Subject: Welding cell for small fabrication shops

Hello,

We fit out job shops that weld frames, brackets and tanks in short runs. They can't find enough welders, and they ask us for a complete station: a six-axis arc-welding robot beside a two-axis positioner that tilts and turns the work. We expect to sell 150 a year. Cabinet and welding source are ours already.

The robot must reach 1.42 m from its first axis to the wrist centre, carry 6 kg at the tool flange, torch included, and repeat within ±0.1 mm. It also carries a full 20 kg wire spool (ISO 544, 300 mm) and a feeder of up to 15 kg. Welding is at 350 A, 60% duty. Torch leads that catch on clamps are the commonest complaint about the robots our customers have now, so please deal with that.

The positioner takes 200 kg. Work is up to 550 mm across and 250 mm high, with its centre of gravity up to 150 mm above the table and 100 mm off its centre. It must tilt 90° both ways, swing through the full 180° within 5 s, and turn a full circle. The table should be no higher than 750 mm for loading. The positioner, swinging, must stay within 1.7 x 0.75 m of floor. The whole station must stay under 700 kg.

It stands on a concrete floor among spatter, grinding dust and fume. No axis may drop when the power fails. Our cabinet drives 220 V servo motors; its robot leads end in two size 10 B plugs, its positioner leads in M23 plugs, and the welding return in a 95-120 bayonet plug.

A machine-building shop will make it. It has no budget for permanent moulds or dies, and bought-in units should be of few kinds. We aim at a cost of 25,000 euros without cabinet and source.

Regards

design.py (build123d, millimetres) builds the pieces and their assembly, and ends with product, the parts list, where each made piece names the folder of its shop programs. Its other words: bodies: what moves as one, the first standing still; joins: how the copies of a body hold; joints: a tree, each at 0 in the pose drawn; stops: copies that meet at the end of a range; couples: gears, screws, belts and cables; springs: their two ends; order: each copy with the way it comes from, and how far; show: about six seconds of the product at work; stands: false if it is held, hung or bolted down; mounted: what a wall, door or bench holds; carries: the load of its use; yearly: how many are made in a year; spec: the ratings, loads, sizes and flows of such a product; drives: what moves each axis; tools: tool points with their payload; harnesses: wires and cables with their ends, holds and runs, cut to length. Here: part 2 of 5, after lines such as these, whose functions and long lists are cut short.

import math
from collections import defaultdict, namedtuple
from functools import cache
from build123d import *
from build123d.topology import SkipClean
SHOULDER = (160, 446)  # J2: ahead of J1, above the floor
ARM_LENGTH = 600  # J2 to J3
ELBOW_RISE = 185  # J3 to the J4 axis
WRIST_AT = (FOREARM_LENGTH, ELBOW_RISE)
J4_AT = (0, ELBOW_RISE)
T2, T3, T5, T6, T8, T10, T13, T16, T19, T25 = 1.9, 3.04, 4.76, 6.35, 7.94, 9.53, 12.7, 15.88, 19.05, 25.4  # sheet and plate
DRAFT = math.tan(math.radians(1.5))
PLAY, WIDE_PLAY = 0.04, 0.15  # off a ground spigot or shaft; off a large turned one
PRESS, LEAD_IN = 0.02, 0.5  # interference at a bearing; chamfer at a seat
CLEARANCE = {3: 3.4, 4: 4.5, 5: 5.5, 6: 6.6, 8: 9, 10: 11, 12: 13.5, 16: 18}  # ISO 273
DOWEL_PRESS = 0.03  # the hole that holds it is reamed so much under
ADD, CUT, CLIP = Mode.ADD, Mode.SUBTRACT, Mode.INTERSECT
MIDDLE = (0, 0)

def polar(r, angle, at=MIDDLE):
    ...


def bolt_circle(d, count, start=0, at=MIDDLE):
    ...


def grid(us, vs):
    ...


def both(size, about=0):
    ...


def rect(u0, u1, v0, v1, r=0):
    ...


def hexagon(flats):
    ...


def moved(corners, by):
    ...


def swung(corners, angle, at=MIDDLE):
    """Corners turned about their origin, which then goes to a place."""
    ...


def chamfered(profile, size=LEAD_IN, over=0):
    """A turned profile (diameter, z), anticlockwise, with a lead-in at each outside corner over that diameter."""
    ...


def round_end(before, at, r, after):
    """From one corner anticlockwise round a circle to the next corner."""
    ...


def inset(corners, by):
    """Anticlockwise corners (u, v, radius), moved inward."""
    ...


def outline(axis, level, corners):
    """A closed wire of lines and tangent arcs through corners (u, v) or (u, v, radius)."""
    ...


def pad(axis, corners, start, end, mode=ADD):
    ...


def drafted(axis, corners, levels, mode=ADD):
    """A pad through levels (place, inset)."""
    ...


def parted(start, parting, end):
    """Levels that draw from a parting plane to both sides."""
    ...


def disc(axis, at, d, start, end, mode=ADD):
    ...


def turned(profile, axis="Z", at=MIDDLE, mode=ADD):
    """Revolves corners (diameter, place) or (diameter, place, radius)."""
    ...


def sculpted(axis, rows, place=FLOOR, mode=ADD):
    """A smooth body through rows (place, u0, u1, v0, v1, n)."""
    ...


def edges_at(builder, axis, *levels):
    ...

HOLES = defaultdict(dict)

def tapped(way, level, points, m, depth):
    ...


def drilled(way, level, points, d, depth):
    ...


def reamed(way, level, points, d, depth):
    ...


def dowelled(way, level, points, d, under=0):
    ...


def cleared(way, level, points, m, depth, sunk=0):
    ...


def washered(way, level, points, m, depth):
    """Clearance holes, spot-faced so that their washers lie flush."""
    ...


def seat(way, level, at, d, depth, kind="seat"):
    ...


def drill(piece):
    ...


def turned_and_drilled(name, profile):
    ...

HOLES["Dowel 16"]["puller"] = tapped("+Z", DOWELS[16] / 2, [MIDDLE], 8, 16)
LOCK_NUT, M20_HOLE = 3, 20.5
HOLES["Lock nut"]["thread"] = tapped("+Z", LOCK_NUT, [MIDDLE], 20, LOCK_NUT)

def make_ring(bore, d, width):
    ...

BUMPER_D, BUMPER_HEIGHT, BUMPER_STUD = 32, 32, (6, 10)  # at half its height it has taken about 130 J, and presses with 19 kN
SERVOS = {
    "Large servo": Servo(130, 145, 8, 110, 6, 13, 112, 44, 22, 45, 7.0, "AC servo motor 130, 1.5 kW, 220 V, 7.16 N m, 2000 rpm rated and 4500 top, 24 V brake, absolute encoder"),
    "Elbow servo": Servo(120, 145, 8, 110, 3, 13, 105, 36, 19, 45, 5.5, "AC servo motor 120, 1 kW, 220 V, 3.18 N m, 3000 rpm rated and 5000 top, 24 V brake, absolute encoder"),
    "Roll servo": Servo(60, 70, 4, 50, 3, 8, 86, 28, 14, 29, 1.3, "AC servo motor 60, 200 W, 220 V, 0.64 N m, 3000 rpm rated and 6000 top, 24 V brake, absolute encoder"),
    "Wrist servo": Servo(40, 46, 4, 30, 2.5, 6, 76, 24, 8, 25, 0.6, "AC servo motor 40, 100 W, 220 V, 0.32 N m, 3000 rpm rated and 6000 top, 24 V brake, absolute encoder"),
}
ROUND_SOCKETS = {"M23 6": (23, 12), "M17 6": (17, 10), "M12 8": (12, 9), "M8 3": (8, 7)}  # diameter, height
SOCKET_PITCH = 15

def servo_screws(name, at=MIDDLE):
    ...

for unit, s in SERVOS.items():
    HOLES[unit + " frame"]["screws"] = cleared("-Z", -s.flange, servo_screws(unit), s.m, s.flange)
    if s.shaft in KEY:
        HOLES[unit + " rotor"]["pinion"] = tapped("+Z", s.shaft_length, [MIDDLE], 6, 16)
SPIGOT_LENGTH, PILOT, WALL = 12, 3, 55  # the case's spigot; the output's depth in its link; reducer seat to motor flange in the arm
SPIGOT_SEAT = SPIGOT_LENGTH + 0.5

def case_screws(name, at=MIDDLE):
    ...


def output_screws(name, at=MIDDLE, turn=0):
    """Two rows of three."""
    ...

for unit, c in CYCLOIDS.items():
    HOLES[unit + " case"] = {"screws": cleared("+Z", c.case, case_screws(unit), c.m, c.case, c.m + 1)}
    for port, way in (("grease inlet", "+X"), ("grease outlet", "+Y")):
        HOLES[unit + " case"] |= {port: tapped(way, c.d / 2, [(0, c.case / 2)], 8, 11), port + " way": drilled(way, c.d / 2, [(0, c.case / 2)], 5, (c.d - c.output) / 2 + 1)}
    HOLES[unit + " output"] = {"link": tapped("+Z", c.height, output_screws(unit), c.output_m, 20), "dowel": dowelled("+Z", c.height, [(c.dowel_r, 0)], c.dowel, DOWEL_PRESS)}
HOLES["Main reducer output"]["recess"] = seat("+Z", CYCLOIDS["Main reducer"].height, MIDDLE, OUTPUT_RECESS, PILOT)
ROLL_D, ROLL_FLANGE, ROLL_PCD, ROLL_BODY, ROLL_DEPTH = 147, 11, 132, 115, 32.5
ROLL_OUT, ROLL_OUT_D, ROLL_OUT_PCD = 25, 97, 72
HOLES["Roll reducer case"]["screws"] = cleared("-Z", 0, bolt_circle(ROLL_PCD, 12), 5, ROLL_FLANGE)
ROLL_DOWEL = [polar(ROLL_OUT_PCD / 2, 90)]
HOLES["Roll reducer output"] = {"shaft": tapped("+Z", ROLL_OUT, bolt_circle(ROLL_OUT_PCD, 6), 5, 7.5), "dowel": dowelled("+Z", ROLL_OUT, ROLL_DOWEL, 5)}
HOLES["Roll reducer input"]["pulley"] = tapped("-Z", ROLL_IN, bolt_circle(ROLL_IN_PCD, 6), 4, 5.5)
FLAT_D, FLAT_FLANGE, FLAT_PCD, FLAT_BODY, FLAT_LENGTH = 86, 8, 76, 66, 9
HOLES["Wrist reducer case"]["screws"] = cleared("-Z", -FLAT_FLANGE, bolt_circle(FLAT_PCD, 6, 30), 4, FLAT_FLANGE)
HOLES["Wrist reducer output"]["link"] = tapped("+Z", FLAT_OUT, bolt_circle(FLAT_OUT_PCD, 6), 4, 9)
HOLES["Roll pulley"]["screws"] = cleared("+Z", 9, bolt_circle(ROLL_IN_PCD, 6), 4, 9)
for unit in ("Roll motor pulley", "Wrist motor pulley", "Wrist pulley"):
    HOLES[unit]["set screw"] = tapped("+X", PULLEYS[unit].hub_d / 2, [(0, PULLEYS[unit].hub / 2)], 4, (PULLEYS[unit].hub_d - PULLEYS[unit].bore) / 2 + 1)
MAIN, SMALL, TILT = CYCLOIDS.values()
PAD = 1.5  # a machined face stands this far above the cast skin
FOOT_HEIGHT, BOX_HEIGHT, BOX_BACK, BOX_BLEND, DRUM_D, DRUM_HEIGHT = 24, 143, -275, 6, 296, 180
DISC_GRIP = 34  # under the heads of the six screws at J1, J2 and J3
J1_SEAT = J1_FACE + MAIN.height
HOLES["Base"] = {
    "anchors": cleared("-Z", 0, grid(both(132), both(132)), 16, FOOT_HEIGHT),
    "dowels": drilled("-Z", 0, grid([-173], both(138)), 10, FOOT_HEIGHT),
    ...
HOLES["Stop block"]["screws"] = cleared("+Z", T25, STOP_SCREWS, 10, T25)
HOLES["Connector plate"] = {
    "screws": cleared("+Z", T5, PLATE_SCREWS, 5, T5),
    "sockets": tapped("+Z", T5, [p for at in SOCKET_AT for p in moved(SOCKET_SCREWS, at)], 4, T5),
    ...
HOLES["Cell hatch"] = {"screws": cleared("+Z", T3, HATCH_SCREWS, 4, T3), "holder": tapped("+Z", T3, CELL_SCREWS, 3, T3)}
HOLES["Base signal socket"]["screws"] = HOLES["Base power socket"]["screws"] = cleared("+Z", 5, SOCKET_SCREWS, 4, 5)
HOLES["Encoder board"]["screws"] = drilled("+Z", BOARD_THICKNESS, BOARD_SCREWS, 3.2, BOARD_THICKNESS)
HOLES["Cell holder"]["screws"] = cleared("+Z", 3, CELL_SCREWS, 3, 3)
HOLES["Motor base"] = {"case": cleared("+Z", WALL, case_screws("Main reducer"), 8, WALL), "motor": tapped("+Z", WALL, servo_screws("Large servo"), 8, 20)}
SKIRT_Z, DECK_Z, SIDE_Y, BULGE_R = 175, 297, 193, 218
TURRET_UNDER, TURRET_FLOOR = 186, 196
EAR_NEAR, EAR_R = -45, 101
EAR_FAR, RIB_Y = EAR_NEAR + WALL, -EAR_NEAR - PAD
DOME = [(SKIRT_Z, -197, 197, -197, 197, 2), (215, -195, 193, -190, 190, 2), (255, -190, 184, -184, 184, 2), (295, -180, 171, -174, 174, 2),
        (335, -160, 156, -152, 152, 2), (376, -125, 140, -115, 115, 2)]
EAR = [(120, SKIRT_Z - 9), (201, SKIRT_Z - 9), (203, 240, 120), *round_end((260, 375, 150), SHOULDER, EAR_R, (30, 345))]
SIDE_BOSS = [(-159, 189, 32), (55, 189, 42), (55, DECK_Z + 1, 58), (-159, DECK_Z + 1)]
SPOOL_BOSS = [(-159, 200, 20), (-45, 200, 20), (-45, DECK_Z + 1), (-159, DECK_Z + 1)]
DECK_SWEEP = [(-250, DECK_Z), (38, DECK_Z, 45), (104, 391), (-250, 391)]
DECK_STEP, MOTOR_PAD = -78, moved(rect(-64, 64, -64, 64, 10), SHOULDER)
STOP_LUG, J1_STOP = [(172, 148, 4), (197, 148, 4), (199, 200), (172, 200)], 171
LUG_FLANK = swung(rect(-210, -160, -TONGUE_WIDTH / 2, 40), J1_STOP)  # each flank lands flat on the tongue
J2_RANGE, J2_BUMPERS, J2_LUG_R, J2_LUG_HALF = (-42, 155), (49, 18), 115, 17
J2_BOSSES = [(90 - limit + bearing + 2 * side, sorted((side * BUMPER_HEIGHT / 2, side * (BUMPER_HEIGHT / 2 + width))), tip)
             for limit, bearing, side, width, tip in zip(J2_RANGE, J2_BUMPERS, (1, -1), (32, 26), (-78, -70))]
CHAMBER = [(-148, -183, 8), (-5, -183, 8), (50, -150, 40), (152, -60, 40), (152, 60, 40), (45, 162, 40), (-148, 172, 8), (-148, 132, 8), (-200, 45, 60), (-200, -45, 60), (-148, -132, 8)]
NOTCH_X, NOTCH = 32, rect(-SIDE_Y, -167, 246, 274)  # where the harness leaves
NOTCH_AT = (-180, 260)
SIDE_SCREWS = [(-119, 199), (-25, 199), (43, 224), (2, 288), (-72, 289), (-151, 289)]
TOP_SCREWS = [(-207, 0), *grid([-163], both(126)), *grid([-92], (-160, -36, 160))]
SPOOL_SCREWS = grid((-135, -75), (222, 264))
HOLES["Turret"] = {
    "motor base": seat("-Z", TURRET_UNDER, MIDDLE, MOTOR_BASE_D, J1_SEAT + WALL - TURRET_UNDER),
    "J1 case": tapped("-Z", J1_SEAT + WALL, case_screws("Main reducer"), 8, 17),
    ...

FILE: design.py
def turret_skin():
    with BuildPart() as bulge:
        turned([(0, SKIRT_Z + 3), (380, SKIRT_Z + 3), (2 * BULGE_R, 215, 30), (2 * BULGE_R, DECK_Z + 10), (0, DECK_Z + 10)])
        pad("Z", rect(-230, -140, -160, 160), SKIRT_Z, DECK_Z + 10, CLIP)
    with BuildPart() as ear:
        drafted("Y", EAR, parted(-RIB_Y, 0, RIB_Y))
        fillet([e for e in edges_at(ear, "Y", *both(RIB_Y)) if e.center().Z > SKIRT_Z], 3)
    with BuildPart() as lug:
        drafted("Y", STOP_LUG, parted(-22, 0, 22))
        pad("Z", LUG_FLANK, 140, 210, CUT)
        pad("Z", [(u, -v) for u, v, _ in LUG_FLANK], 140, 210, CUT)
    with BuildPart() as turret:
        sculpted("Z", DOME)
        pad("Y", rect(100, 300, SKIRT_Z, DOME[-1][0]), *both(RIB_Y))  # the ear's root
        fillet([e for e in turret.edges(Select.NEW) if SKIRT_Z + 5 < e.center().Z < DOME[-1][0] - 5], 12)
        pad("Y", rect(196, 300, SKIRT_Z, DOME[-1][0]), -60, 60, CUT)
        drafted("Y", SIDE_BOSS, [(-SIDE_Y - 20, 20 * DRAFT), (0, -SIDE_Y * DRAFT)])
        fillet([e for e in turret.edges(Select.NEW) if e.center().X > 0], 10)
        pad("Y", rect(-170, 90, SKIRT_Z - 5, DECK_Z + 15), -SIDE_Y - 30, -SIDE_Y, CUT)  # the side cover's seat
        drafted("Y", SPOOL_BOSS, [(0, -SIDE_Y * DRAFT), (SIDE_Y, 0)])
        add(bulge.part)
        drafted("Y", DECK_SWEEP, [(-210, -0.3), (0, 4), (210, -0.3)], CUT)
        turned([(0, -RIB_Y), (2 * EAR_R + 6, -RIB_Y), (2 * EAR_R + 40, -200), (0, -200)], "Y", SHOULDER, CUT)  # the scoop in which the lower arm swings
        add(ear.part)
        for bearing, span, tip in J2_BOSSES:
            drafted("Y", swung(rect(*both(BUMPER_D / 2, J2_LUG_R), *span, 3), bearing, SHOULDER), [(tip, 0.3), (0, 0.3 + tip * DRAFT), (EAR_FAR, -1)])
        drafted("Y", swung(rect(EAR_R - 25, J2_LUG_R, *J2_BOSSES[0][1], 3), J2_BOSSES[0][0], SHOULDER), [(-RIB_Y, -3), (0, -4), (EAR_FAR, -3.6)])
        pad("Z", rect(100, 220, -60, 60), SKIRT_Z - 20, SKIRT_Z, CUT)
        pad("X", [(EAR_FAR - PAD, 422), (55, 368), (200, 362), (200, 560), (EAR_FAR - PAD, 560)], 0, 280, CUT)
        drafted("Y", rect(*both(76, SHOULDER[0]), *both(76, SHOULDER[1]), 12), [(EAR_FAR - PAD, 0), (200, -5)], CUT)
        pad("Y", MOTOR_PAD, 0, EAR_FAR)
        disc("Y", SHOULDER, MAIN.d, EAR_NEAR, 0)
        add(lug.part)
    return turret.part


def turret_rooms():
    with BuildPart() as rooms:
        pad("Z", CHAMBER, TURRET_FLOOR, DECK_Z - 10)
        turned([(0, TURRET_FLOOR), (236, TURRET_FLOOR), (222, J1_SEAT + WALL + 17), (0, J1_SEAT + WALL + 17)], mode=CUT)
        pad("Z", rect(-68, 68, -68, 68, 10), TURRET_UNDER, 230)  # the J1 motor rises through here
        pad("Z", rect(-15, 15, 60, 81, 3), TURRET_UNDER, 230)  # and its power socket
        pad("Z", rect(DECK_STEP - 2, 72, -80, 128, 12), 230, 386)  # the open well
        pad("Z", rect(-24, 24, 100, 158, 12), 230, 386)  # room to draw the J1 motor's plug
        pad("Z", [(-190, -50, 20), (-145, -118, 10), (-104, -118, 10), (-104, 118, 10), (-145, 118, 10), (-190, 50, 20)], 280, 310)  # hatch
        pad("Z", [(-152, -78, 12), (-88, -78, 8), (-106, -30, 30), (-106, 52, 12), (-152, 52, 12)], TURRET_UNDER, 232)  # cable slot
        pad("Y", [(-143, 208, 20), (NOTCH_X, 208, 26), (NOTCH_X, 280, 5), (-143, 280, 8)], -SIDE_Y - 30, -150)
        pad("X", NOTCH, 0, 100)
        pad("Z", rect(-230, DECK_STEP, -200, 200), DECK_Z, DECK_Z + 10)  # the top cover's seat
        pad("Y", [(124, 215, 10), (176, 215, 10), (180, 270, 30), (203, 342, 10), (60, 342), (60, 270), (124, 270)], -28, 28)  # hollows the ear's root
        disc("Z", MIDDLE, DRUM_D + 24, 140, TURRET_UNDER)
    return rooms.part


def make_turret():
    with BuildPart() as turret:
        add(turret_skin())
        add(turret_rooms(), mode=CUT)
        drill("Turret")
    return turret.part


FITTING_AT = (-122, 268)
HOLES["Side cover"] = {"screws": cleared("+Z", T3, SIDE_SCREWS, 5, T3), "fitting": drilled("+Z", T3, [FITTING_AT], M20_HOLE, T3), "gas hose": drilled("+Z", T3, [(-15, 270)], 14, T3),
                       "drain": drilled("+Z", T3, [(-11, 228)], 4, T3)}
HOLES["Top cover"]["screws"] = cleared("+Z", T3, TOP_SCREWS, 5, T3)


def make_side_cover():
    with BuildPart() as cover:
        pad("Z", [*inset(SIDE_BOSS, 1)[:3], (-158, DECK_Z, 3)], 0, T3)
        drill("Side cover")
    return cover.part


def make_top_cover():
    with BuildPart() as cover:
        disc("Z", MIDDLE, 2 * BULGE_R, 0, T3)
        pad("Z", rect(-230, -150, -200, 200), 0, T3, CLIP)
        pad("Z", rect(-159, -80, -SIDE_Y - T3, SIDE_Y - 1, 3), 0, T3)
        drill("Top cover")
    return cover.part


def make_hose_fitting():
    with BuildPart() as fitting:
        turned([(15, -8), (20, -8), (20, 0), (42, 0), (42, 6, 2), (27, 6), (27, 20, 2), (15, 20)])
    return fitting.part


TRUNK_D = 13  # squeezes the harness between turret and elbow by a tenth


def make_harness_grommet():  # slit with a knife to go over the harness
    with BuildPart() as grommet:
        pad("Z", moved(NOTCH, (-NOTCH_AT[0], -NOTCH_AT[1])), 0, 12)
        disc("Z", MIDDLE, TRUNK_D, 0, 12, CUT)
    return grommet.part


# ---------------------------------------------------------------- wire spool
SPOOL_AT, SPOOL_D, SPOOL_WIDTH, SPOOL_BORE, COIL_D = (-216, 372), 300, 100, 50.5, 206  # ISO 544 S300 at its smallest bore, empty
DRIVE_HOLE, DRIVE_HOLE_D = (44.5, 0), 10  # ISO 544
BRACKET_PLATE, BEND_R = T8, 10  # of the spool's and the feeder's bracket: thickness and inside radius
MAST_X, MAST_TOP, MAST_LIP = (-349, -255), 546, 105
MAST = [(MAST_X[0], MAST_TOP - BRACKET_PLATE - BEND_R), (MAST_X[0], 437, 10), (-155, 238, 10), (-155, 205, 8), (-55, 205, 8), (-55, 278, 10), (MAST_X[1], 476, 10),
        (MAST_X[1], MAST_TOP - BRACKET_PLATE - BEND_R)]
HOLES["Spool bracket"] = {"screws": cleared("+Y", BRACKET_PLATE, SPOOL_SCREWS, 8, BRACKET_PLATE), "axle": cleared("-Y", 0, [SPOOL_AT], 10, BRACKET_PLATE),
                          "spare": drilled("-Y", 0, [(-242, 370), (-197, 326)], 9, BRACKET_PLATE),
                          "conduit": cleared("+Z", MAST_TOP, [(-330, 67)], 12, BRACKET_PLATE)}  # for the wire conduit's M12 fitting
# A spring in the hub presses it on the felt with 60 N. Thrown inward, the hub bears on the felt; outward, on the axle's washer after 0.3.
# A screw right through collar and hub locks the spool on
AXLE_D, AXLE_FOOT, AXLE_LENGTH, AXLE_WASHER_D, HUB_FLOAT = 24.85, 4, 110, 38, 0.3
BRAKE_D, FELT, FELT_SQUEEZE, SPOOL_SEAT = 68, 3, 0.6, 12
COLLAR_D, COLLAR, COLLAR_SCREW = 72, 32, 23
HUB_START, AXLE_END, HUB_END = T3 + FELT - FELT_SQUEEZE, T3 + AXLE_LENGTH, SPOOL_SEAT + SPOOL_WIDTH + COLLAR + 6
Spring = namedtuple("Spring", "wire d coils free fitted")
BRAKE_SPRING = Spring(2.5, 32, 4, 52, 34)
SPOOL_AXLE = chamfered([(0, 0), (AXLE_WASHER_D, 0), (AXLE_WASHER_D, AXLE_FOOT), (AXLE_D, AXLE_FOOT), (AXLE_D, AXLE_LENGTH), (0, AXLE_LENGTH)])
SPOOL_COLLAR = chamfered(rect(SPOOL_BORE, COLLAR_D, 0, COLLAR))
HOLES["Spool axle"] = {"foot": tapped("-Z", 0, [MIDDLE], 10, 20), "end": tapped("+Z", AXLE_LENGTH, [MIDDLE], 10, 22)}
HOLES["Axle washer"]["screws"] = cleared("+Z", T3, [MIDDLE], 10, T3)
HOLES["Spool collar"] = {"screws": cleared("+X", COLLAR_D / 2, [(0, COLLAR_SCREW)], 6, 12, 2), "thread": tapped("-X", -COLLAR_D / 2, [(0, COLLAR_SCREW)], 6, 11)}
HOLES["Spool hub"] = {way: cleared(way, SPOOL_BORE / 2, [(0, SPOOL_SEAT + SPOOL_WIDTH + COLLAR_SCREW + wider)], 6, SPOOL_BORE) for way, wider in (("+X", 0), ("+Y", 3))}


def folded_lip(top, lip):
    """The section (y, z) of a bracket's top edge, bent over toward +y."""
    t = BRACKET_PLATE
    return [(0, top - t - BEND_R), (t, top - t - BEND_R), (t, top - t, BEND_R), (lip, top - t), (lip, top), (0, top, BEND_R + t)]


def make_spool_bracket():
    with BuildPart() as bracket:
        pad("Y", MAST, 0, BRACKET_PLATE)
        pad("X", folded_lip(MAST_TOP, MAST_LIP), *MAST_X)
        drill("Spool bracket")
    return bracket.part


def make_spool_axle():
    with BuildPart() as axle:
        turned(SPOOL_AXLE)
        drill("Spool axle")
    return axle.part


def make_spool_hub():
    with BuildPart() as hub:
        d, room, seat_z = SPOOL_BORE - 0.4, AXLE_WASHER_D + 2, AXLE_END - BRAKE_SPRING.fitted
        turned([(room, HUB_START), (104, HUB_START), (104, SPOOL_SEAT), (d, SPOOL_SEAT), (d, HUB_END - 5), (d - 4, HUB_END), (room, HUB_END), (room, AXLE_END - HUB_FLOAT),
                (BRAKE_SPRING.d + 1, AXLE_END - HUB_FLOAT), (BRAKE_SPRING.d + 1, seat_z), (AXLE_D + 0.3, seat_z), (AXLE_D + 0.3, SPOOL_SEAT), (AXLE_D + 4, SPOOL_SEAT - 2), (room, SPOOL_SEAT - 2)])
        turned(chamfered(rect(0, DRIVE_HOLE_D - 0.5, HUB_START + 1, SPOOL_SEAT + 12), 1.5), "Z", DRIVE_HOLE)
        drill("Spool hub")
    return hub.part


def make_spring(spring):
    return make_ring(spring.d - 2 * spring.wire, spring.d, spring.fitted)


def make_brake_felt():
    return make_ring(AXLE_WASHER_D + 2, BRAKE_D, FELT)


def make_brake_washer():
    return make_ring(CLEARANCE[10], BRAKE_D, T3)


def make_axle_washer():
    return make_ring(CLEARANCE[10], AXLE_WASHER_D, T3)


def make_spool_collar():
    return turned_and_drilled("Spool collar", SPOOL_COLLAR)


def make_spool():
    w = SPOOL_WIDTH
    with BuildPart() as spool:
        turned([(SPOOL_BORE, 0), (SPOOL_D, 0, 1.5), (SPOOL_D, 4, 1.5), (COIL_D, 4), (COIL_D, w - 4), (SPOOL_D, w - 4, 1.5), (SPOOL_D, w, 1.5), (200, w), (200, 4), (SPOOL_BORE + 8, 4), (SPOOL_BORE + 8, w), (SPOOL_BORE, w)])
        disc("Z", DRIVE_HOLE, DRIVE_HOLE_D, 0, 4, CUT)
    return spool.part


# ---------------------------------------------------------------- lower arm: x from J2 to J3, z toward its back
ARM_TOP = (ARM_LENGTH, 0)
ARM_INNER = EAR_NEAR - MAIN.height + PILOT
ARM_FLOOR, ARM_PARTING, ARM_WALL, ROW_TURN = ARM_INNER - PILOT - DISC_GRIP, -113, 9, 20.5
ARM_OUTLINE = [*round_end((65, 88, 200), MIDDLE, 86, (195, -25, 450)), *round_end((415, -25, 450), ARM_TOP, 69, (545, 72, 150)), (420, 103, 400), (175, 105, 400)]
ARM_CROWN = [(-100, -120), (10, -124, 500), (215, -163, 700), (395, -163, 700), (590, -132, 500), (690, -128)]
ARM_BELLY = [(690, ARM_INNER - PAD), (522, ARM_INNER - PAD, 60), (400, -104, 500), (215, -104, 500), (98, ARM_INNER - PAD, 60), (-100, ARM_INNER - PAD)]
ARM_POCKETS = [[*round_end((70, 78, 200), MIDDLE, 77, (168, 16, 50)), (166, 84, 30)], [*round_end((442, 10, 40), ARM_TOP, 58, (540, 60, 150)), (442, 80, 30)]]
# The core runs between the two round hubs. It narrows toward J2, so that thick flanks carry the load past the open pocket
ARM_HOLLOW = [(86, -30, 10), (165, -12, 200), (556, -70), (556, 120), (350, 120), (160, 74, 200), (62, 74), (62, 0), (86, 0)]
ARM_HUBS = [(MIDDLE, 176), (ARM_TOP, 140)]
# A stop lug at each end stands on solid metal that runs on from the hub
J2_LUG = [corner for bearing, side in zip(J2_BUMPERS, both(1)) for corner in swung([(J2_LUG_R + side * end, side * BUMPER_HEIGHT / 2, 2) for end in both(J2_LUG_HALF)], bearing)]
J2_LUG_HEIGHT, J3_LUG_HEIGHT, J3_LUG_AT, J3_LUG_HALF = 33, 22, (ARM_LENGTH - 90, 0), 7
J3_LUG = moved(rect(-15, 15, *both(J3_LUG_HALF), 2), J3_LUG_AT)
LUG_BACKING, BACKING_Y = [[(50, 30), (124, 38, 8), (130, 112), (50, 112)], rect(492, 545, -16, 16, 6)], -108
BUMPER_SEATS = [Rot(0, -bearing, 0) * Pos(J2_LUG_R, ARM_INNER + J2_LUG_HEIGHT, side * BUMPER_HEIGHT / 2) * Rot(side * math.degrees(DRAFT), 0, 0) * Pos(0, -BUMPER_D / 2, 0) * Rot(0, 90 + 90 * side, 0)
                for bearing, side in zip(J2_BUMPERS, both(1))]
BUMPER_HOLE = tapped("+Z", 0, [MIDDLE], BUMPER_STUD[0], BUMPER_STUD[1] + 3)
FLANK_BOSSES = [((114, -39), 18.6), ((493, -31), -14)]  # place, slant
BRIDGE_AT, BRIDGE_Y, BRIDGE_SCREWS = [(135, 38), (472, 36)], -113, grid([0], both(24))
SADDLE_AT, SADDLE_Y, SADDLE_SCREWS = [(194, 26), (390, 26)], -163, grid([0], both(21))
SADDLE_PAD, HUB_RIM = rect(-9, 9, -29, 29, 3), 24
ARM_DRAINS = [(112, 0), (150, 66), (486, 0), (492, 52)]  # they also take the fixture's screws
GREASE_AT = [polar(MAIN.nipple, 180 + ROW_TURN), (ARM_LENGTH + SMALL.nipple, 0)]  # over the reducers' nipples
HOLES["Lower arm"] = {
    "J2 pilot": seat("+Y", ARM_INNER, MIDDLE, MAIN.output, PILOT),
    "J3 pilot": seat("+Y", ARM_INNER, ARM_TOP, SMALL.output, PILOT),
    "J2 dowel": dowelled("+Y", ARM_INNER - PILOT, [polar(MAIN.dowel_r, ROW_TURN)], MAIN.dowel),
    "J3 dowel": dowelled("+Y", ARM_INNER - PILOT, [polar(SMALL.dowel_r, 180, ARM_TOP)], SMALL.dowel),
    "J2": washered("-Y", ARM_FLOOR, output_screws("Main reducer", MIDDLE, ROW_TURN), 12, DISC_GRIP),  # 140 MPa under the hardened washers
    "J3": washered("-Y", ARM_FLOOR, output_screws("Elbow reducer", ARM_TOP), 10, DISC_GRIP),
    "grease ways": drilled("-Y", ARM_FLOOR, GREASE_AT, 8.5, DISC_GRIP),
    "grease plugs": tapped("-Y", ARM_FLOOR, GREASE_AT, 10, 13),
    "bridges": tapped("-Y", BRIDGE_Y, [p for at in BRIDGE_AT for p in moved(BRIDGE_SCREWS, at)], 5, 10),
    "drains": drilled("-Y", BRIDGE_Y, ARM_DRAINS, 6.6, ARM_INNER - BRIDGE_Y),
    "saddles": tapped("-Y", SADDLE_Y, [p for at in SADDLE_AT for p in moved(SADDLE_SCREWS, at)], 5, 16),
}


def arm_skin():
    with BuildPart() as arm:
        drafted("Y", ARM_OUTLINE, parted(-170, ARM_PARTING, ARM_INNER + 5))
        pad("Z", ARM_CROWN + ARM_BELLY, -120, 120, CLIP)
        crown = [e for e in arm.edges() if max((e @ t).Y for t in (0, 1)) < ARM_PARTING - 1]
        fillet([e for e in crown if e.geom_type != GeomType.LINE or abs((e % 0.5).Z) < 0.99], 3.5)
        for corners, height, flare, root in ((J2_LUG, J2_LUG_HEIGHT, [(-14, 3.6), (-1.2, 3.3), (-0.4, 1.5)], 0.9), (J3_LUG, J3_LUG_HEIGHT, [(-14, 8)], 4)):
            drafted("Y", corners, [*[(ARM_INNER + y, -out) for y, out in flare], (ARM_INNER + root, (root - height) * DRAFT), (ARM_INNER + height, 0)])
        for at, slant in FLANK_BOSSES:
            drafted("Y", swung(rect(-12, 12, -9, 9, 5), slant, at), [(ARM_INNER - 12, -2), (ARM_INNER + 7, 0)])
        disc("Y", MIDDLE, MAIN.output + HUB_RIM, ARM_PARTING, ARM_INNER)
        disc("Y", ARM_TOP, SMALL.output + HUB_RIM, ARM_PARTING, ARM_INNER)
        for at in SADDLE_AT:
            drafted("Y", moved(SADDLE_PAD, at), [(SADDLE_Y, 0), (-150, -2)])
    return arm.part


def arm_rooms():
    with BuildPart() as rooms:
        pad("Y", inset(ARM_OUTLINE, ARM_WALL + 1), -170, ARM_INNER)
        pad("Z", inset(ARM_CROWN + ARM_BELLY, ARM_WALL), -120, 120, CLIP)
        pad("Y", ARM_HOLLOW, -170, ARM_INNER, CLIP)
        for at, d in ARM_HUBS:
            disc("Y", at, d, ARM_FLOOR, ARM_INNER, CUT)
        disc("Y", HOLES["Lower arm"]["bridges"].points, 15, BRIDGE_Y, ARM_INNER, CUT)
        for corners in LUG_BACKING:
            pad("Y", corners, BACKING_Y, ARM_INNER, CUT)
        for corners in ARM_POCKETS:
            pad("Y", corners, -190, ARM_FLOOR)
    return rooms.part


def make_lower_arm():
    with BuildPart() as arm:
        add(arm_skin())
        add(arm_rooms(), mode=CUT)
        drill("Lower arm")
        with Locations(*BUMPER_SEATS):
            Hole(BUMPER_HOLE.d / 2, BUMPER_HOLE.depth)
    return arm.part


HOLES["Clamp bridge"]["screws"] = cleared("+Z", T3, BRIDGE_SCREWS, 5, T3)
SADDLE = [(-28, 0), (-9.5, 0), (-9.5, 19, 8), (9.5, 19, 8), (9.5, 0), (28, 0), (28, 11, 2), (14, 11, 1), (14, 23, 9), (-14, 23, 9), (-14, 11, 1), (-28, 11, 2)]  # for a 70 mm2 welding lead, 18 across
HOLES["Hose saddle"]["screws"] = cleared("+Z", 11, SADDLE_SCREWS, 5, 11)


def make_clamp_bridge():
    with BuildPart() as bridge:
        pad("Z", rect(-8, 8, -31, 31, 4), 0, T3)
        for side in both(10):  # for a cable tie
            pad("Z", rect(-3.5, 3.5, *both(1.75, side), 1), 0, T3, CUT)
        drill("Clamp bridge")
    return bridge.part


def make_hose_saddle():
    with BuildPart() as saddle:
        pad("X", SADDLE, *both(T16 / 2))
        drill("Hose saddle")
    return saddle.part


# ---------------------------------------------------------------- elbow: origin on J3, x along the forearm
WEB_NEAR = ARM_INNER - PILOT + SMALL.height
WEB_FAR = WEB_NEAR + WALL
ELBOW_BACK, ELBOW_FRONT, BARREL_D, NOSE_D = 108, 268, 164, 146
WEB = [(-106, -30, 25), (-55, -78, 50), (66, -78, 10), (260, 116, 20), (260, 170, 8), (128, 170, 8), (122, 91, 32), (10, 92, 30), (-106, 78, 12)]
WEB_PANEL = [(96, -14, 8), (206, 96, 5), (142, 96, 8), (128, 60, 30), (96, 56, 8)]
WEB_POCKET = [(72, -42, 8), (200, 86, 8), (146, 86, 8), (132, 62, 20), (72, 62, 8)]
BARREL = [(0, ELBOW_BACK), (BARREL_D, ELBOW_BACK), (BARREL_D, 205, 40), (NOSE_D, 245, 40), (NOSE_D, ELBOW_FRONT), (0, ELBOW_FRONT)]
ROLL_SEAT, ROLL_CENTRES, BELT_CASE_FRONT = 165.5, 118.5, 136  # the J4 drive
ROLL_MOTOR_AT = (ROLL_CENTRES, ELBOW_RISE)
ROLL_BEARING = (100, 125, 13)
BELT_CASE = moved([(0, -60), (162, -50, 16), (162, 50, 16), (0, 60)], J4_AT)
REAR_SCREWS = moved([*grid([22], both(80)), *grid([90], both(44)), *grid([153], both(26))], J4_AT)
J3_PAD, ROLL_PAD = rect(-61, 61, -61, 61, 8), moved(rect(-28, 30, -47, 47, 5), ROLL_MOTOR_AT)
ROLL_PLATE_SCREWS = grid(both(15), both(40))
HOOD_SIDE, HOOD_SIDE_SCREWS = -86, grid([232], both(19, ELBOW_RISE))
HOOD_LUG, HOOD_TOP_SCREWS = 248, grid((122, 154), [-88])
HOOD_POST = (152, 165)
FEEDER_SCREWS, SHELF_SEAT = grid([-90], (5, 32, 59)), WEB_NEAR + 3.2  # the feeder's bracket lies in a rebate, so that the arm's stop lug passes over it
SHELF_Y = SHELF_SEAT - BRACKET_PLATE
J3_STOPS = [polar(83, 4), polar(83, 76)]  # the first bush stops the folded end; the raised end meets a third, on the feeder bracket's lowest screw
WEB_PLUG = [(35, -22)]
HOLES["Elbow"] = {
    "reducer": seat("-Y", WEB_NEAR, MIDDLE, SMALL.spigot, SPIGOT_SEAT),
    "bore": seat("-Y", WEB_NEAR + SPIGOT_SEAT, MIDDLE, 110, WALL - SPIGOT_SEAT, "bore"),
    "J3 case": tapped("-Y", WEB_NEAR, case_screws("Elbow reducer"), 6, 16),
    "stops": tapped("-Y", SHELF_Y, J3_STOPS, 8, 25),
    "bracket": tapped("-Y", SHELF_SEAT, FEEDER_SCREWS, 8, 23),
    "hood side": tapped("-Y", HOOD_SIDE, HOOD_SIDE_SCREWS, 5, 14),
    "post": tapped("-Y", HOOD_SIDE - 8, [HOOD_POST], 5, 10),
    "J3 motor": tapped("+Y", WEB_FAR, servo_screws("Elbow servo"), 8, 20),
    "gear room": seat("-X", ELBOW_BACK, J4_AT, ROLL_D + 2, ROLL_SEAT + ROLL_FLANGE - ELBOW_BACK, "room"),
    "J4 reducer": seat("-X", ROLL_SEAT + ROLL_FLANGE, J4_AT, ROLL_BODY, 16),
    "J4 case": tapped("-X", ROLL_SEAT + ROLL_FLANGE, bolt_circle(ROLL_PCD, 12, 0, J4_AT), 5, 12),
    "rear plate": tapped("-X", ELBOW_BACK, REAR_SCREWS, 4, 11),
    "bearing": seat("+X", ELBOW_FRONT, J4_AT, ROLL_BEARING[1] + 2 * PLAY, ROLL_BEARING[2]),  # room for retaining compound
    "motor plate": tapped("+X", BELT_CASE_FRONT, moved(ROLL_PLATE_SCREWS, ROLL_MOTOR_AT), 5, 14),
    "hood top": tapped("+Z", HOOD_LUG, HOOD_TOP_SCREWS, 5, 12),
    "vent way": drilled("-Z", WEB[1][1], WEB_PLUG, 8.5, 42),  # into the room behind the reducer, where a leaking seal shows
    "vent": tapped("-Z", WEB[1][1], WEB_PLUG, 10, 16),
}


def elbow_skin():
    with BuildPart() as elbow:
        drafted("Y", WEB, parted(WEB_NEAR + PAD, 0, WEB_FAR - PAD))
        fillet(edges_at(elbow, "Y", WEB_NEAR + PAD), 6)
        drafted("Y", WEB_PANEL, [(WEB_NEAR, -4), (WEB_NEAR + 6, 1)], CUT)
        disc("Y", MIDDLE, SMALL.d, WEB_NEAR, -20)
        for at in J3_STOPS:
            turned([(0, SHELF_Y), (17, SHELF_Y), (19, -20), (0, -20)], "Y", at)
        drafted("Y", [(128, 88, 5), (160, 88, 5), (182, 108, 3), (128, 108, 5)], [(-68, 1), (-40, -2)])  # boss under the hood
        drafted("Y", rect(168, 204, 250, 274, 4), parted(-26, 0, 14))  # pad on the barrel
        drafted("Y", SHELF_WEB, [(WEB_NEAR, -2.5), (SHELF_SEAT, -2)], CUT)
        pad("Y", J3_PAD, -20, WEB_FAR)
        turned(BARREL, "X", J4_AT)
        pad("X", BELT_CASE, ELBOW_BACK, BELT_CASE_FRONT - PAD)
        pad("X", ROLL_PAD, ELBOW_BACK, BELT_CASE_FRONT)
        for at in REAR_SCREWS[:2]:
            turned([(0, ELBOW_BACK), (15, ELBOW_BACK), (15, ELBOW_BACK + 18), (0, ELBOW_BACK + 26)], "X", at)
        drafted("Y", rect(223, 241, *both(28, ELBOW_RISE), 6), [(HOOD_SIDE, 0), (-50, -2)])
        drafted("Y", moved(rect(-7, 7, -7, 7, 5), HOOD_POST), [(HOOD_SIDE - 8, 0), (-50, -2)])
        pad("Z", rect(112, 164, -96, -20, 7), HOOD_LUG - 12, HOOD_LUG)
    return elbow.part


def elbow_rooms():
    with BuildPart() as rooms:
        disc("X", J4_AT, ROLL_BODY + 3, ROLL_SEAT + ROLL_FLANGE + 15, ELBOW_FRONT + 20)
        pad("X", rect(0, ROLL_CENTRES + 27, *both(33, ELBOW_RISE), 22), ELBOW_BACK - 20, BELT_CASE_FRONT - 7)
        drafted("Y", WEB_POCKET, [(WEB_FAR, 0), (WEB_NEAR + 24, 2)])
        disc("X", ROLL_MOTOR_AT, 48, ELBOW_BACK, BELT_CASE_FRONT + 20)
    return rooms.part


def make_elbow():
    with BuildPart() as elbow:
        add(elbow_skin())
        add(elbow_rooms(), mode=CUT)
        drill("Elbow")
    return elbow.part


STOP_BUSH = chamfered([(8.5, 0), (17, 0), (17, 10), (8.5, 10)], 0.3, 8.5)
HOLES["Stop bush"]["screws"] = drilled("+Z", 10, [MIDDLE], 8.5, 10)


def make_stop_bush():
    with BuildPart() as bush:
        turned(STOP_BUSH)
    return bush.part


HOOD = [(-153, 128, 212, 152, 222, 3.5), (-150, 112, 226, 137, 238, 4), (-142, 102, 237, 126, 250, 4.5), (-128, 97, 245, 119, 257, 4.5), (-105, 97, 253, 114, 260, 4.5),
        (-80, 100, 261, 112, 262, 5), (-55, 104, 265, 112, 263, 5), (-30, 107, 266, 114, 264, 5)]
HOOD_ROOM = [(-149, 130, 210, 154, 220, 3.5), (-146.5, 116, 222, 141, 234, 4), (-139, 106, 233, 130, 246, 4.5), (-127, 101, 241, 123, 253, 4.5), (-105, 101, 249, 118, 256, 4.5),
             (-80, 104, 257, 116, 258, 5), (-55, 108, 261, 116, 259, 5), (-28, 111, 262, 118, 260, 5)]
SPOUT = Pos(82, -122, 103) * Rot(0, 30, 0)  # the harness enters here
SPOUT_ROWS = [(0, -37, 37, -33, 33, 2.2), (20, -33, 37, -29, 32, 2.3), (42, -31, 46, -27, 34, 2.5), (66, -31, 62, -26, 37, 2.7), (95, -31, 72, -22, 40, 2.7), (120, -28, 60, -12, 40, 2.5)]
HOOD_WALL, HOOD_GRIP = 4, 6
CUFF_SEAM = Plane(SPOUT).offset(18)  # the spout's end is glued on before painting, since the whole hood overfills the powder bed
HOLES["Hood"] = {"side": cleared("-Y", -160, HOOD_SIDE_SCREWS, 5, 160 + HOOD_SIDE, 160 + HOOD_SIDE - HOOD_GRIP),
                 "top": cleared("+Z", 270, HOOD_TOP_SCREWS, 5, 270 - HOOD_LUG, 270 - HOOD_LUG - HOOD_GRIP)}


@cache
def hood_shell():
    with BuildPart() as room:
        sculpted("Y", HOOD_ROOM)
        disc("Y", HOOD_SIDE_SCREWS, 17, -160, HOOD_SIDE, CUT)
        disc("Z", HOOD_TOP_SCREWS, 17, HOOD_LUG, 270, CUT)
    with BuildPart() as hood:
        sculpted("Y", HOOD)
        sculpted("Z", SPOUT_ROWS, SPOUT)
        fillet(hood.edges(Select.NEW), 25)
        add(room.part, mode=CUT)
        sculpted("Z", [(z - 1, u0 + HOOD_WALL, u1 - HOOD_WALL - 1, v0 + HOOD_WALL, v1 - HOOD_WALL, n) for z, u0, u1, v0, v1, n in SPOUT_ROWS[:5]], SPOUT, CUT)
        turned([(0, 90), (BARREL_D + 2, 90), (BARREL_D + 2, 205, 40), (NOSE_D + 2, 245, 40), (NOSE_D + 2, 280), (0, 280)], "X", J4_AT, CUT)
        pad("Y", rect(90, 280, 90, 160), WEB_NEAR - 0.5, 0, CUT)
        pad("Y", rect(110, 166, HOOD_LUG - 13, HOOD_LUG), -98, 0, CUT)
        # The window by which the leads leave and the spout are both open toward the elbow, so that the hood goes over the laid harness
        pad("X", rect(-132, 0, 186, 232, 10), 90, 118, CUT)
        add(SPOUT * Solid.extrude(Face(outline("Y", 0, rect(-10, 10, -12, 76, 9))), (0, 120, 0)), mode=CUT)
        pad("Z", rect(153, 161, -137, -113, 3.5), 100, 135, CUT)  # drain
        disc("X", (-121, 107), 5, 105, 140, CUT)
        drill("Hood")
    return hood.part


def make_hood():
    with BuildPart() as hood:
        add(hood_shell())
        split(bisect_by=CUFF_SEAM, keep=Keep.TOP)
    return hood.part


def make_hood_cuff():
    with BuildPart() as cuff:
        add(hood_shell())
        split(bisect_by=CUFF_SEAM, keep=Keep.BOTTOM)
    return cuff.part


GUARD_D, GUARD_BORE, GUARD_FLANGE, GUARD_SCREWS, REAR_POSTS = 35, 32, 5, bolt_circle(45, 3, 60), [(20, 243), (62, 150)]
GUARD_TUBE = chamfered([(GUARD_BORE, -1), (GUARD_BORE + 4, -GUARD_FLANGE), (55, -GUARD_FLANGE), (55, 0), (GUARD_D - WIDE_PLAY, 0), (GUARD_D - WIDE_PLAY, 90), (GUARD_BORE, 90)], 0.4)
HOLES["Guard tube"]["screws"] = cleared("-Z", -GUARD_FLANGE, GUARD_SCREWS, 4, GUARD_FLANGE)
HOLES["Rear plate"] = {"screws": cleared("-Z", 0, REAR_SCREWS, 4, T5), "posts": tapped("-Z", 0, REAR_POSTS, 5, T5), "guard": seat("-Z", 0, J4_AT, GUARD_D, T5),
                       "guard screws": tapped("-Z", 0, moved(GUARD_SCREWS, J4_AT), 4, T5)}


def make_rear_plate():
    with BuildPart() as plate:
        disc("Z", J4_AT, BARREL_D, 0, T5)
        pad("Z", BELT_CASE, 0, T5)
        disc("Z", REAR_SCREWS[:2], 15, 0, T5)
        drill("Rear plate")
    return plate.part


def make_guard_tube():  # lines the spinning bore of the J4 reducer
    with BuildPart() as tube:
        turned(GUARD_TUBE)
        drill("Guard tube")
    return tube.part


SLOT_SLACK, SLOT_TENSION = 5.5, 1.5  # a motor slides so far in, to lift its belt over the flanges, and so far out
WRIST_PLATE_SCREWS = [(-30, 0), *grid([35], both(11))]
HOLES["Roll motor plate"] = {"screws": cleared("+Z", T5, ROLL_PLATE_SCREWS, 5, T5), "motor": tapped("+Z", T5, servo_screws("Roll servo"), 4, T5)}
HOLES["Wrist motor plate"] = {"screws": cleared("+Z", T5, WRIST_PLATE_SCREWS, 4, T5), "motor": tapped("+Z", T5, bolt_circle(SERVOS["Wrist servo"].pcd, 4, 45), 4, T5)}


def motor_plate(name, servo, corners, inward):
    """inward: the way along x in which the driven pulley lies."""
    slots = HOLES[name]["screws"]
    with BuildPart() as plate:
        pad("Z", corners, 0, T5)
        with BuildSketch():
            Circle(SERVOS[servo].spigot / 2 + 0.15)
            with Locations(*moved(slots.points, (inward * (SLOT_TENSION - SLOT_SLACK) / 2, 0))):
                SlotCenterToCenter(SLOT_SLACK + SLOT_TENSION, slots.d)
            with Locations(*HOLES[name]["motor"].points):
                Circle(SERVOS[servo].m / 2)
        extrude(amount=T5, mode=CUT)
    return plate.part


def make_roll_motor_plate():
    return motor_plate("Roll motor plate", "Roll servo", rect(-30, 31, -48, 48, 5), -1)


def make_wrist_motor_plate():
    return motor_plate("Wrist motor plate", "Wrist servo", [(-42.5, -6, 3), (-22, -20, 3), (43, -20, 6), (43, 20, 6), (-22, 20, 3), (-42.5, 6, 3)], 1)


HUB_X, HUB_WALL = ELBOW_FRONT + 3, 284
SHAFT_START = ROLL_SEAT + ROLL_OUT
SHAFT_LENGTH, SHAFT_SHOULDER = HUB_X + PILOT - SHAFT_START, ELBOW_FRONT - ROLL_BEARING[2] - SHAFT_START
ROLL_SHAFT_PROFILE = chamfered([(56, 0), (ROLL_OUT_D, 0), (ROLL_OUT_D, -PILOT), (106, -PILOT), (106, SHAFT_SHOULDER), (ROLL_BEARING[0] + PRESS, SHAFT_SHOULDER),
                                (ROLL_BEARING[0] + PRESS, SHAFT_LENGTH), (56, SHAFT_LENGTH)])
HOLES["Roll shaft"] = {"screws": cleared("+Z", SHAFT_LENGTH, bolt_circle(ROLL_OUT_PCD, 6), 6, SHAFT_LENGTH), "reducer dowel": dowelled("-Z", 0, ROLL_DOWEL, 5, DOWEL_PRESS),
                       "forearm dowel": dowelled("+Z", SHAFT_LENGTH, ROLL_DOWEL, 5, DOWEL_PRESS)}


def make_roll_shaft():  # from the J4 reducer to the forearm
    with BuildPart() as shaft:
        turned(ROLL_SHAFT_PROFILE)
        drill("Roll shaft")
    return shaft.part

# ---------------------------------------------------------------- wire feeder (bought) on its bracket
SHELF_X, SHELF_TOP, SHELF_LIP = (-183, -62), 124, 100
SHELF_WEB = [(SHELF_X[0], SHELF_TOP - BRACKET_PLATE - BEND_R), (SHELF_X[0], 90, 4), (-162, 66, 4), (-162, 45, 4), (-108, -10, 4), (-78, -10, 4), (-78, 66, 4), (SHELF_X[1], 86, 4),
             (SHELF_X[1], SHELF_TOP - BRACKET_PLATE - BEND_R)]
FEEDER_FEET, NIPPLE_AT = grid((-148, -118), both(20)), (-8, SHELF_TOP + 7)
KNOBS = grid((-172, -36), [0])
FEEDER_NOSE, FEEDER_INLET, FEEDER_LID, FEEDER_TOP, FEEDER_SOCKET = 18, -232, -74, 232, (-60, 48, 170)
FEEDER_FRONT, SHOCK_SOCKET, GAS_BORE, BARB = -18, (-28, 200), 2.5, 14  # the shock sensor's socket is insulated, and wired through to the control socket
FEEDER_SEAT, FEEDER_SIDE, BODY_SCREWS = SHELF_TOP + 16, 36, [(-140, 0), *grid([-48], both(22))]
HOLES["Feeder bracket"] = {"elbow": cleared("-Y", 0, FEEDER_SCREWS, 8, BRACKET_PLATE), "spare": drilled("-Y", 0, [*grid((-161, -133, -105), [97]), (-148, 76), (-125, 66)], 7, BRACKET_PLATE),
                           "screws": cleared("-Z", SHELF_TOP - BRACKET_PLATE, moved(FEEDER_FEET, (0, -SHELF_Y)), 5, BRACKET_PLATE)}
LID_SCREWS = [(-160, 221), (-108, 221), (-52, 221), (-48, 192), (-52, 156), (-108, 159), (-158, 157), (-192, 197)]
HOLES["Feeder foot"] = {"bracket": tapped("-Z", SHELF_TOP, FEEDER_FEET, 5, 13), "screws": cleared("-Z", SHELF_TOP, BODY_SCREWS, 5, FEEDER_SEAT - SHELF_TOP, 9),
                        "nipple": tapped("-Y", -68, [NIPPLE_AT], 10, 10), "valve, drawn open": drilled("-Y", -68, [NIPPLE_AT], GAS_BORE, 28), "gas": tapped("+Y", -40, [NIPPLE_AT], 5, 7)}
HOLES["Feeder outlet"] = {"gas": tapped("-Y", -13, [(0, 6)], 5, 7), "gas way": drilled("-Y", -13, [(0, 6)], GAS_BORE, 13)}
HOLES["Feeder body"] = {"lid": tapped("-Y", FEEDER_LID, LID_SCREWS, 3, 9), "knobs": tapped("+Z", FEEDER_TOP, KNOBS, 6, 14),
                        "foot": tapped("-Z", FEEDER_SEAT, BODY_SCREWS, 5, 12), "welding lead": tapped("+Y", FEEDER_SIDE, [(-40, 203)], 10, 19), "outlet": tapped("+X", FEEDER_FRONT, [J4_AT], 12, 12)}


def make_feeder_bracket():
    with BuildPart() as bracket:
        pad("Y", SHELF_WEB, 0, BRACKET_PLATE)
        pad("X", folded_lip(SHELF_TOP, SHELF_LIP), *SHELF_X)
        drill("Feeder bracket")
    return bracket.part


def make_feeder_foot():
    """The insulating foot, with the gas valve on its front end; bracket and body have screws of their own, so that no welding current reaches the arm."""
    with BuildPart() as foot:
        pad("Z", rect(-176, -20, -40, FEEDER_SIDE, 4), SHELF_TOP, FEEDER_SEAT)
        pad("Y", rect(-40, 4, SHELF_TOP - 4, SHELF_TOP + 20, 3), -68, -40)
        disc("Z", (-22, -55), 24, SHELF_TOP + 20, SHELF_TOP + 50)
        drill("Feeder foot")
    return foot.part


def make_feeder_body():
    with BuildPart() as body:
        pad("Y", [(-160, FEEDER_SEAT), (-30, FEEDER_SEAT), (FEEDER_FRONT, 160, 5), (FEEDER_FRONT, 210, 5), (-24, 226, 5), (-192, 226, 5), (-192, 160, 5)], -40, FEEDER_SIDE)
        pad("Y", [(-167, 146, 18), (-122, 146, 14), (-108, 153, 4), (-94, 146, 14), (-42, 146, 14), (-42, 227, 5), (-167, 227, 5)], FEEDER_LID, -40)  # gear case
        sculpted("Y", [(-72, -213, -160, 168, 234, 3), (-62, -227, -152, 164, 247, 3), (-40, -244, -146, 162, 255, 2.6), (-14, -247, -146, 164, 253, 2.6)])  # motor
        pad("Z", rect(-208, -170, -75, -50, 3), 220, 224)
        for x, _ in KNOBS:  # pressure arms
            pad("Z", rect(*sorted((x + math.copysign(11, x + 104), -104 + math.copysign(5, x + 104))), -14, 14, 4), 224, FEEDER_TOP)
        pad("Y", rect(-160, -85, 152, 220, 6), 14, FEEDER_SIDE, CUT)  # the four feed rolls stand in this window
        disc("Y", grid((-140, -105), both(15.5, ELBOW_RISE)), 30, 14, 30)
        disc("X", J4_AT, 14, FEEDER_INLET, -190)
        disc("X", J4_AT, 2, FEEDER_INLET, 0, CUT)
        pad("Y", rect(-186, -185, 160, 220), -74, -71, CUT)  # seam of the motor's end cap
        disc("Y", LID_SCREWS[-1], 9, FEEDER_LID, -60)
        x, y, z = FEEDER_SOCKET
        pad("Y", rect(*both(11.5, x), *both(11.5, z), 2), FEEDER_SIDE, y - ROUND_SOCKETS["M17 6"][1])
        disc("Y", (x, z), ROUND_SOCKETS["M17 6"][0], FEEDER_SIDE, y)
        disc("X", SHOCK_SOCKET, ROUND_SOCKETS["M8 3"][0], FEEDER_FRONT, FEEDER_FRONT + ROUND_SOCKETS["M8 3"][1])
        drill("Feeder body")
    return body.part


def make_feeder_knob():
    with BuildPart() as knob:
        turned([(0, -10), (6, -10), (6, 0), (18, 0), (18, 12), (23, 17), (25, 46, 2), (0, 46)])
    return knob.part


def make_feeder_outlet():
    """The torch's power pin: gas enters from the side, ahead of the liner's close bore round the wire."""
    with BuildPart() as outlet:
        pad("Z", hexagon(26), 0, 12)
        disc("Z", MIDDLE, 22, 12, FEEDER_NOSE - FEEDER_FRONT)
        disc("Z", MIDDLE, 12, -10, 0)
        disc("Z", MIDDLE, 1.4, -10, 2, CUT)
        disc("Z", MIDDLE, 5, 2, FEEDER_NOSE - FEEDER_FRONT, CUT)
        drill("Feeder outlet")
    return outlet.part


def make_gas_barb():
    with BuildPart() as barb:
        turned([(0, -5), (5, -5), (5, 4), (4, 4), (4, BARB - 5), (5, BARB - 5), (3.6, BARB), (0, BARB)])
        pad("Z", hexagon(8), 0, 4)
        disc("Z", MIDDLE, GAS_BORE, -5, BARB, CUT)
    return barb.part


def make_feeder_nipple():
    with BuildPart() as nipple:
        pad("Z", hexagon(14), 0, 9)
        disc("Z", MIDDLE, 9, 9, 26)
        disc("Z", MIDDLE, 10, -8, 0)
        disc("Z", MIDDLE, 5, -8, 26, CUT)
    return nipple.part


# ---------------------------------------------------------------- forearm, drawn in the elbow's frame
FORK_IN, FORK_OUT, COVER_OUT, COVER_WALL = 54, 78, 99, 4
FORK_SEAT = FORK_IN + FLAT_LENGTH
CHEEK = [(274, 173, 12), (326, 173, 20), *round_end((366, 206, 65), WRIST_AT, 57, (385, 288, 250)), (274, 290, 48)]
MOUTH = [(286, 100), (292, 144, 45), (372, 196, 130), (480, 190), (480, 100)]
FORK_GAP = [(440, -FORK_IN, 45), (720, -FORK_IN), (720, FORK_IN), (440, FORK_IN, 45)]
COVER_SCREWS = [(317, 283), (413, 276.5), (511, 258.5), (604, 241.5), (681, 178), (579, 147), (480, 177.5), (390, 205), (300, 179), (280, 227)]
WRIST_MOTOR_AT = {-1: (332, 249), 1: (398, 249)}  # J5 on the near side, J6 on the far side
WRIST_MOTOR_PAD, WRIST_MOTOR_ROOM = rect(-36, 41, -17, 17, 6), rect(-21.5 - SLOT_TENSION, 21.5 + SLOT_SLACK, -22, 22, 3)
TUNNEL_D, TUNNEL_ROOF, HUB_WAY = 100, 222, 50
FORK_RIB = COVER_SCREWS[6]
# Each wrist motor is plugged through a window in the tunnel's roof, which a hood then shuts
WINDOW, WINDOW_AT, WINDOW_SCREWS = rect(-18, 18, -13, 13, 4), {side: (at[0], -25 * side) for side, at in WRIST_MOTOR_AT.items()}, grid((-29, 35), [0])
PLUG_HOOD_FLOOR, PLUG_HOOD_EAR, LEAD_HOLE = TUNNEL_ROOF - 17, 3, 4.6
HOLES["Plug hood"] = {"screws": cleared("-Z", TUNNEL_ROOF - PLUG_HOOD_EAR, WINDOW_SCREWS, 3, PLUG_HOOD_EAR), "leads": drilled("-Z", PLUG_HOOD_FLOOR, grid(both(SOCKET_PITCH / 2), [0]), LEAD_HOLE, 4)}
HOLES["Forearm"] = {"pilot": seat("-X", HUB_X, J4_AT, ROLL_BEARING[0] + WIDE_PLAY, PILOT),
                    "screws": cleared("+X", HUB_WALL, bolt_circle(ROLL_OUT_PCD, 6, 0, J4_AT), 5, HUB_WALL - HUB_X - PILOT),
                    "dowel": reamed("-X", HUB_X + PILOT, moved(ROLL_DOWEL, J4_AT), 5, HUB_WALL - HUB_X - PILOT), "tip screw": drilled("+Y", FORK_OUT, [COVER_SCREWS[4]], 3.3, FORK_OUT - FORK_IN),
                    "plug hoods": tapped("-Z", TUNNEL_ROOF, [p for at in WINDOW_AT.values() for p in moved(WINDOW_SCREWS, at)], 3, 9)}
for side, way in ((-1, "-Y"), (1, "+Y")):
    HOLES["Forearm"] |= {"reducer " + way: seat(way, side * FORK_SEAT, WRIST_AT, FLAT_BODY, FLAT_LENGTH),
                         "case " + way: tapped(way, side * FORK_SEAT, bolt_circle(FLAT_PCD, 6, 30, WRIST_AT), 4, FLAT_LENGTH),
                         "motor plate " + way: tapped(way, side * FORK_SEAT, moved(WRIST_PLATE_SCREWS, WRIST_MOTOR_AT[side]), 4, 10),
                         "cover " + way: tapped(way, side * FORK_OUT, COVER_SCREWS, 4, 10)}
    HOLES["Near cover" if side < 0 else "Far cover"]["screws"] = cleared(way, side * COVER_OUT, COVER_SCREWS, 4, COVER_OUT - FORK_OUT, 8)


def forearm_skin():
    with BuildPart() as hub:
        turned([(0, HUB_X), (NOSE_D, HUB_X), (NOSE_D, HUB_X + 7), (NOSE_D - 6, HUB_X + 10), (NOSE_D - 8, 440), (0, 440)], "X", J4_AT)
        pad("Y", MOUTH, -90, 90, CUT)
    with BuildPart() as forearm:
        drafted("Y", CHEEK, [(-FORK_OUT, 0), (0, -FORK_OUT * DRAFT), (FORK_OUT, 0)])
        add(hub.part)
        drafted("Y", rect(*both(8, FORK_RIB[0]), FORK_RIB[1] - 11, FORK_RIB[1] + 5, 3), parted(-70, 0, 70))
    return forearm.part


def fork_blend(side):
    """What the core takes off a cheek's inner edge."""
    with BuildPart() as cheek:
        pad("Y", inset(CHEEK, -1), side * FORK_IN, side * FORK_OUT)
        fillet(edges_at(cheek, "Y", side * FORK_IN), 5)
    with BuildPart() as blend:
        pad("Y", rect(FORK_RIB[0] + 8, 720, 100, 320), side * (FORK_IN - 1), side * (FORK_IN + 6))
        add(cheek.part, mode=CUT)
    return blend.part


def forearm_rooms():
    with BuildPart() as tunnel:
        disc("X", J4_AT, TUNNEL_D, HUB_WALL, 490)
        pad("X", rect(-60, 60, TUNNEL_ROOF, 250), HUB_WALL, 490, CUT)
        disc("X", J4_AT, HUB_WAY, HUB_X - 20, HUB_WALL)
    with BuildPart() as rooms:
        for side, at in WRIST_MOTOR_AT.items():
            pad("Y", inset(CHEEK, 5), side * (FORK_SEAT - PAD), side * (FORK_OUT + 20))
            disc("Y", WRIST_AT, FLAT_D, 0, side * FORK_SEAT, CUT)
            pad("Y", moved(WRIST_MOTOR_PAD, at), 0, side * FORK_SEAT, CUT)
        disc("Y", COVER_SCREWS, 10, *both(FORK_OUT + 20), CUT)
        for side, at in WRIST_MOTOR_AT.items():
            pad("Y", moved(WRIST_MOTOR_ROOM, at), *both(FORK_OUT))
            pad("Z", moved(WINDOW, WINDOW_AT[side]), TUNNEL_ROOF - 10, at[1])
        add(tunnel.part)
        pad("Y", [(283, 228, 3), (312, 228), (312, 271), (298, 268, 15), (283, 250, 15)], -46, FORK_OUT)
        disc("Y", WRIST_AT, FLAT_BODY - 7, *both(FORK_OUT))
        pad("Z", FORK_GAP, 100, 320)
        for side in both(1):
            pad("Z", rect(*both(8, FORK_RIB[0]), *both(3, side * FORK_IN), 2), 150, FORK_RIB[1] + 25, CUT)
            add(fork_blend(side))
    return rooms.part


def make_forearm():
    with BuildPart() as forearm:
        add(forearm_skin())
        add(forearm_rooms(), mode=CUT)
        drill("Forearm")
    return forearm.part


def make_plug_hood():  # it rides on the motor's two leads, and is sealed to them and to the window with silicone
    with BuildPart() as hood:
        pad("Z", inset(WINDOW, 0.5), PLUG_HOOD_FLOOR, TUNNEL_ROOF + 4)
        pad("Z", rect(WINDOW_SCREWS[0][0] - 5, WINDOW_SCREWS[1][0] + 5, -7, 7, 4), TUNNEL_ROOF - PLUG_HOOD_EAR, TUNNEL_ROOF)
        pad("Z", inset(WINDOW, 2.5), PLUG_HOOD_FLOOR + HOLES["Plug hood"]["leads"].depth, TUNNEL_ROOF + 4, CUT)
        drill("Plug hood")
    return hood.part


# The separator's tube leads the torch cable through J4. The four leads of the wrist motors lie singly in the ring between it and the guard tube,
# and slide in the slots of its disc, so that they twist over their whole length
SEPARATOR_D, SEPARATOR_BORE, SEPARATOR_LENGTH, SEPARATOR_DISC = 21, 18.6, 180, HUB_WALL - HUB_X - PILOT
LEAD_R, LEAD_BEARINGS = (SEPARATOR_D + GUARD_BORE) / 4, {"J5 encoder": -40, "J5 power": 0, "J6 encoder": 45, "J6 power": 85}


def make_cable_separator():
    with BuildPart() as separator:
        turned([(SEPARATOR_BORE, -SEPARATOR_LENGTH, 0.5), (SEPARATOR_D, -SEPARATOR_LENGTH, 0.5), (SEPARATOR_D, 0, 4), (HUB_WAY - 2, 0), (HUB_WAY - 0.2, 1), (HUB_WAY - 0.2, SEPARATOR_DISC),
                (SEPARATOR_BORE, SEPARATOR_DISC, 3)])
        for bearing in LEAD_BEARINGS.values():
            pad("Z", swung(rect(SEPARATOR_D / 2 + 1, HUB_WAY / 2 - 3.5, -3.5, 3.5, 3), bearing), -5, SEPARATOR_DISC, CUT)
    return separator.part


def cover_skin(side, rim=FORK_OUT):
    with BuildPart() as cover:
        drafted("Y", CHEEK, [(side * rim, (rim - FORK_OUT) * DRAFT), (side * COVER_OUT, (COVER_OUT - FORK_OUT) * DRAFT)])
        fillet(edges_at(cover, "Y", side * COVER_OUT), 7)
    return cover.part
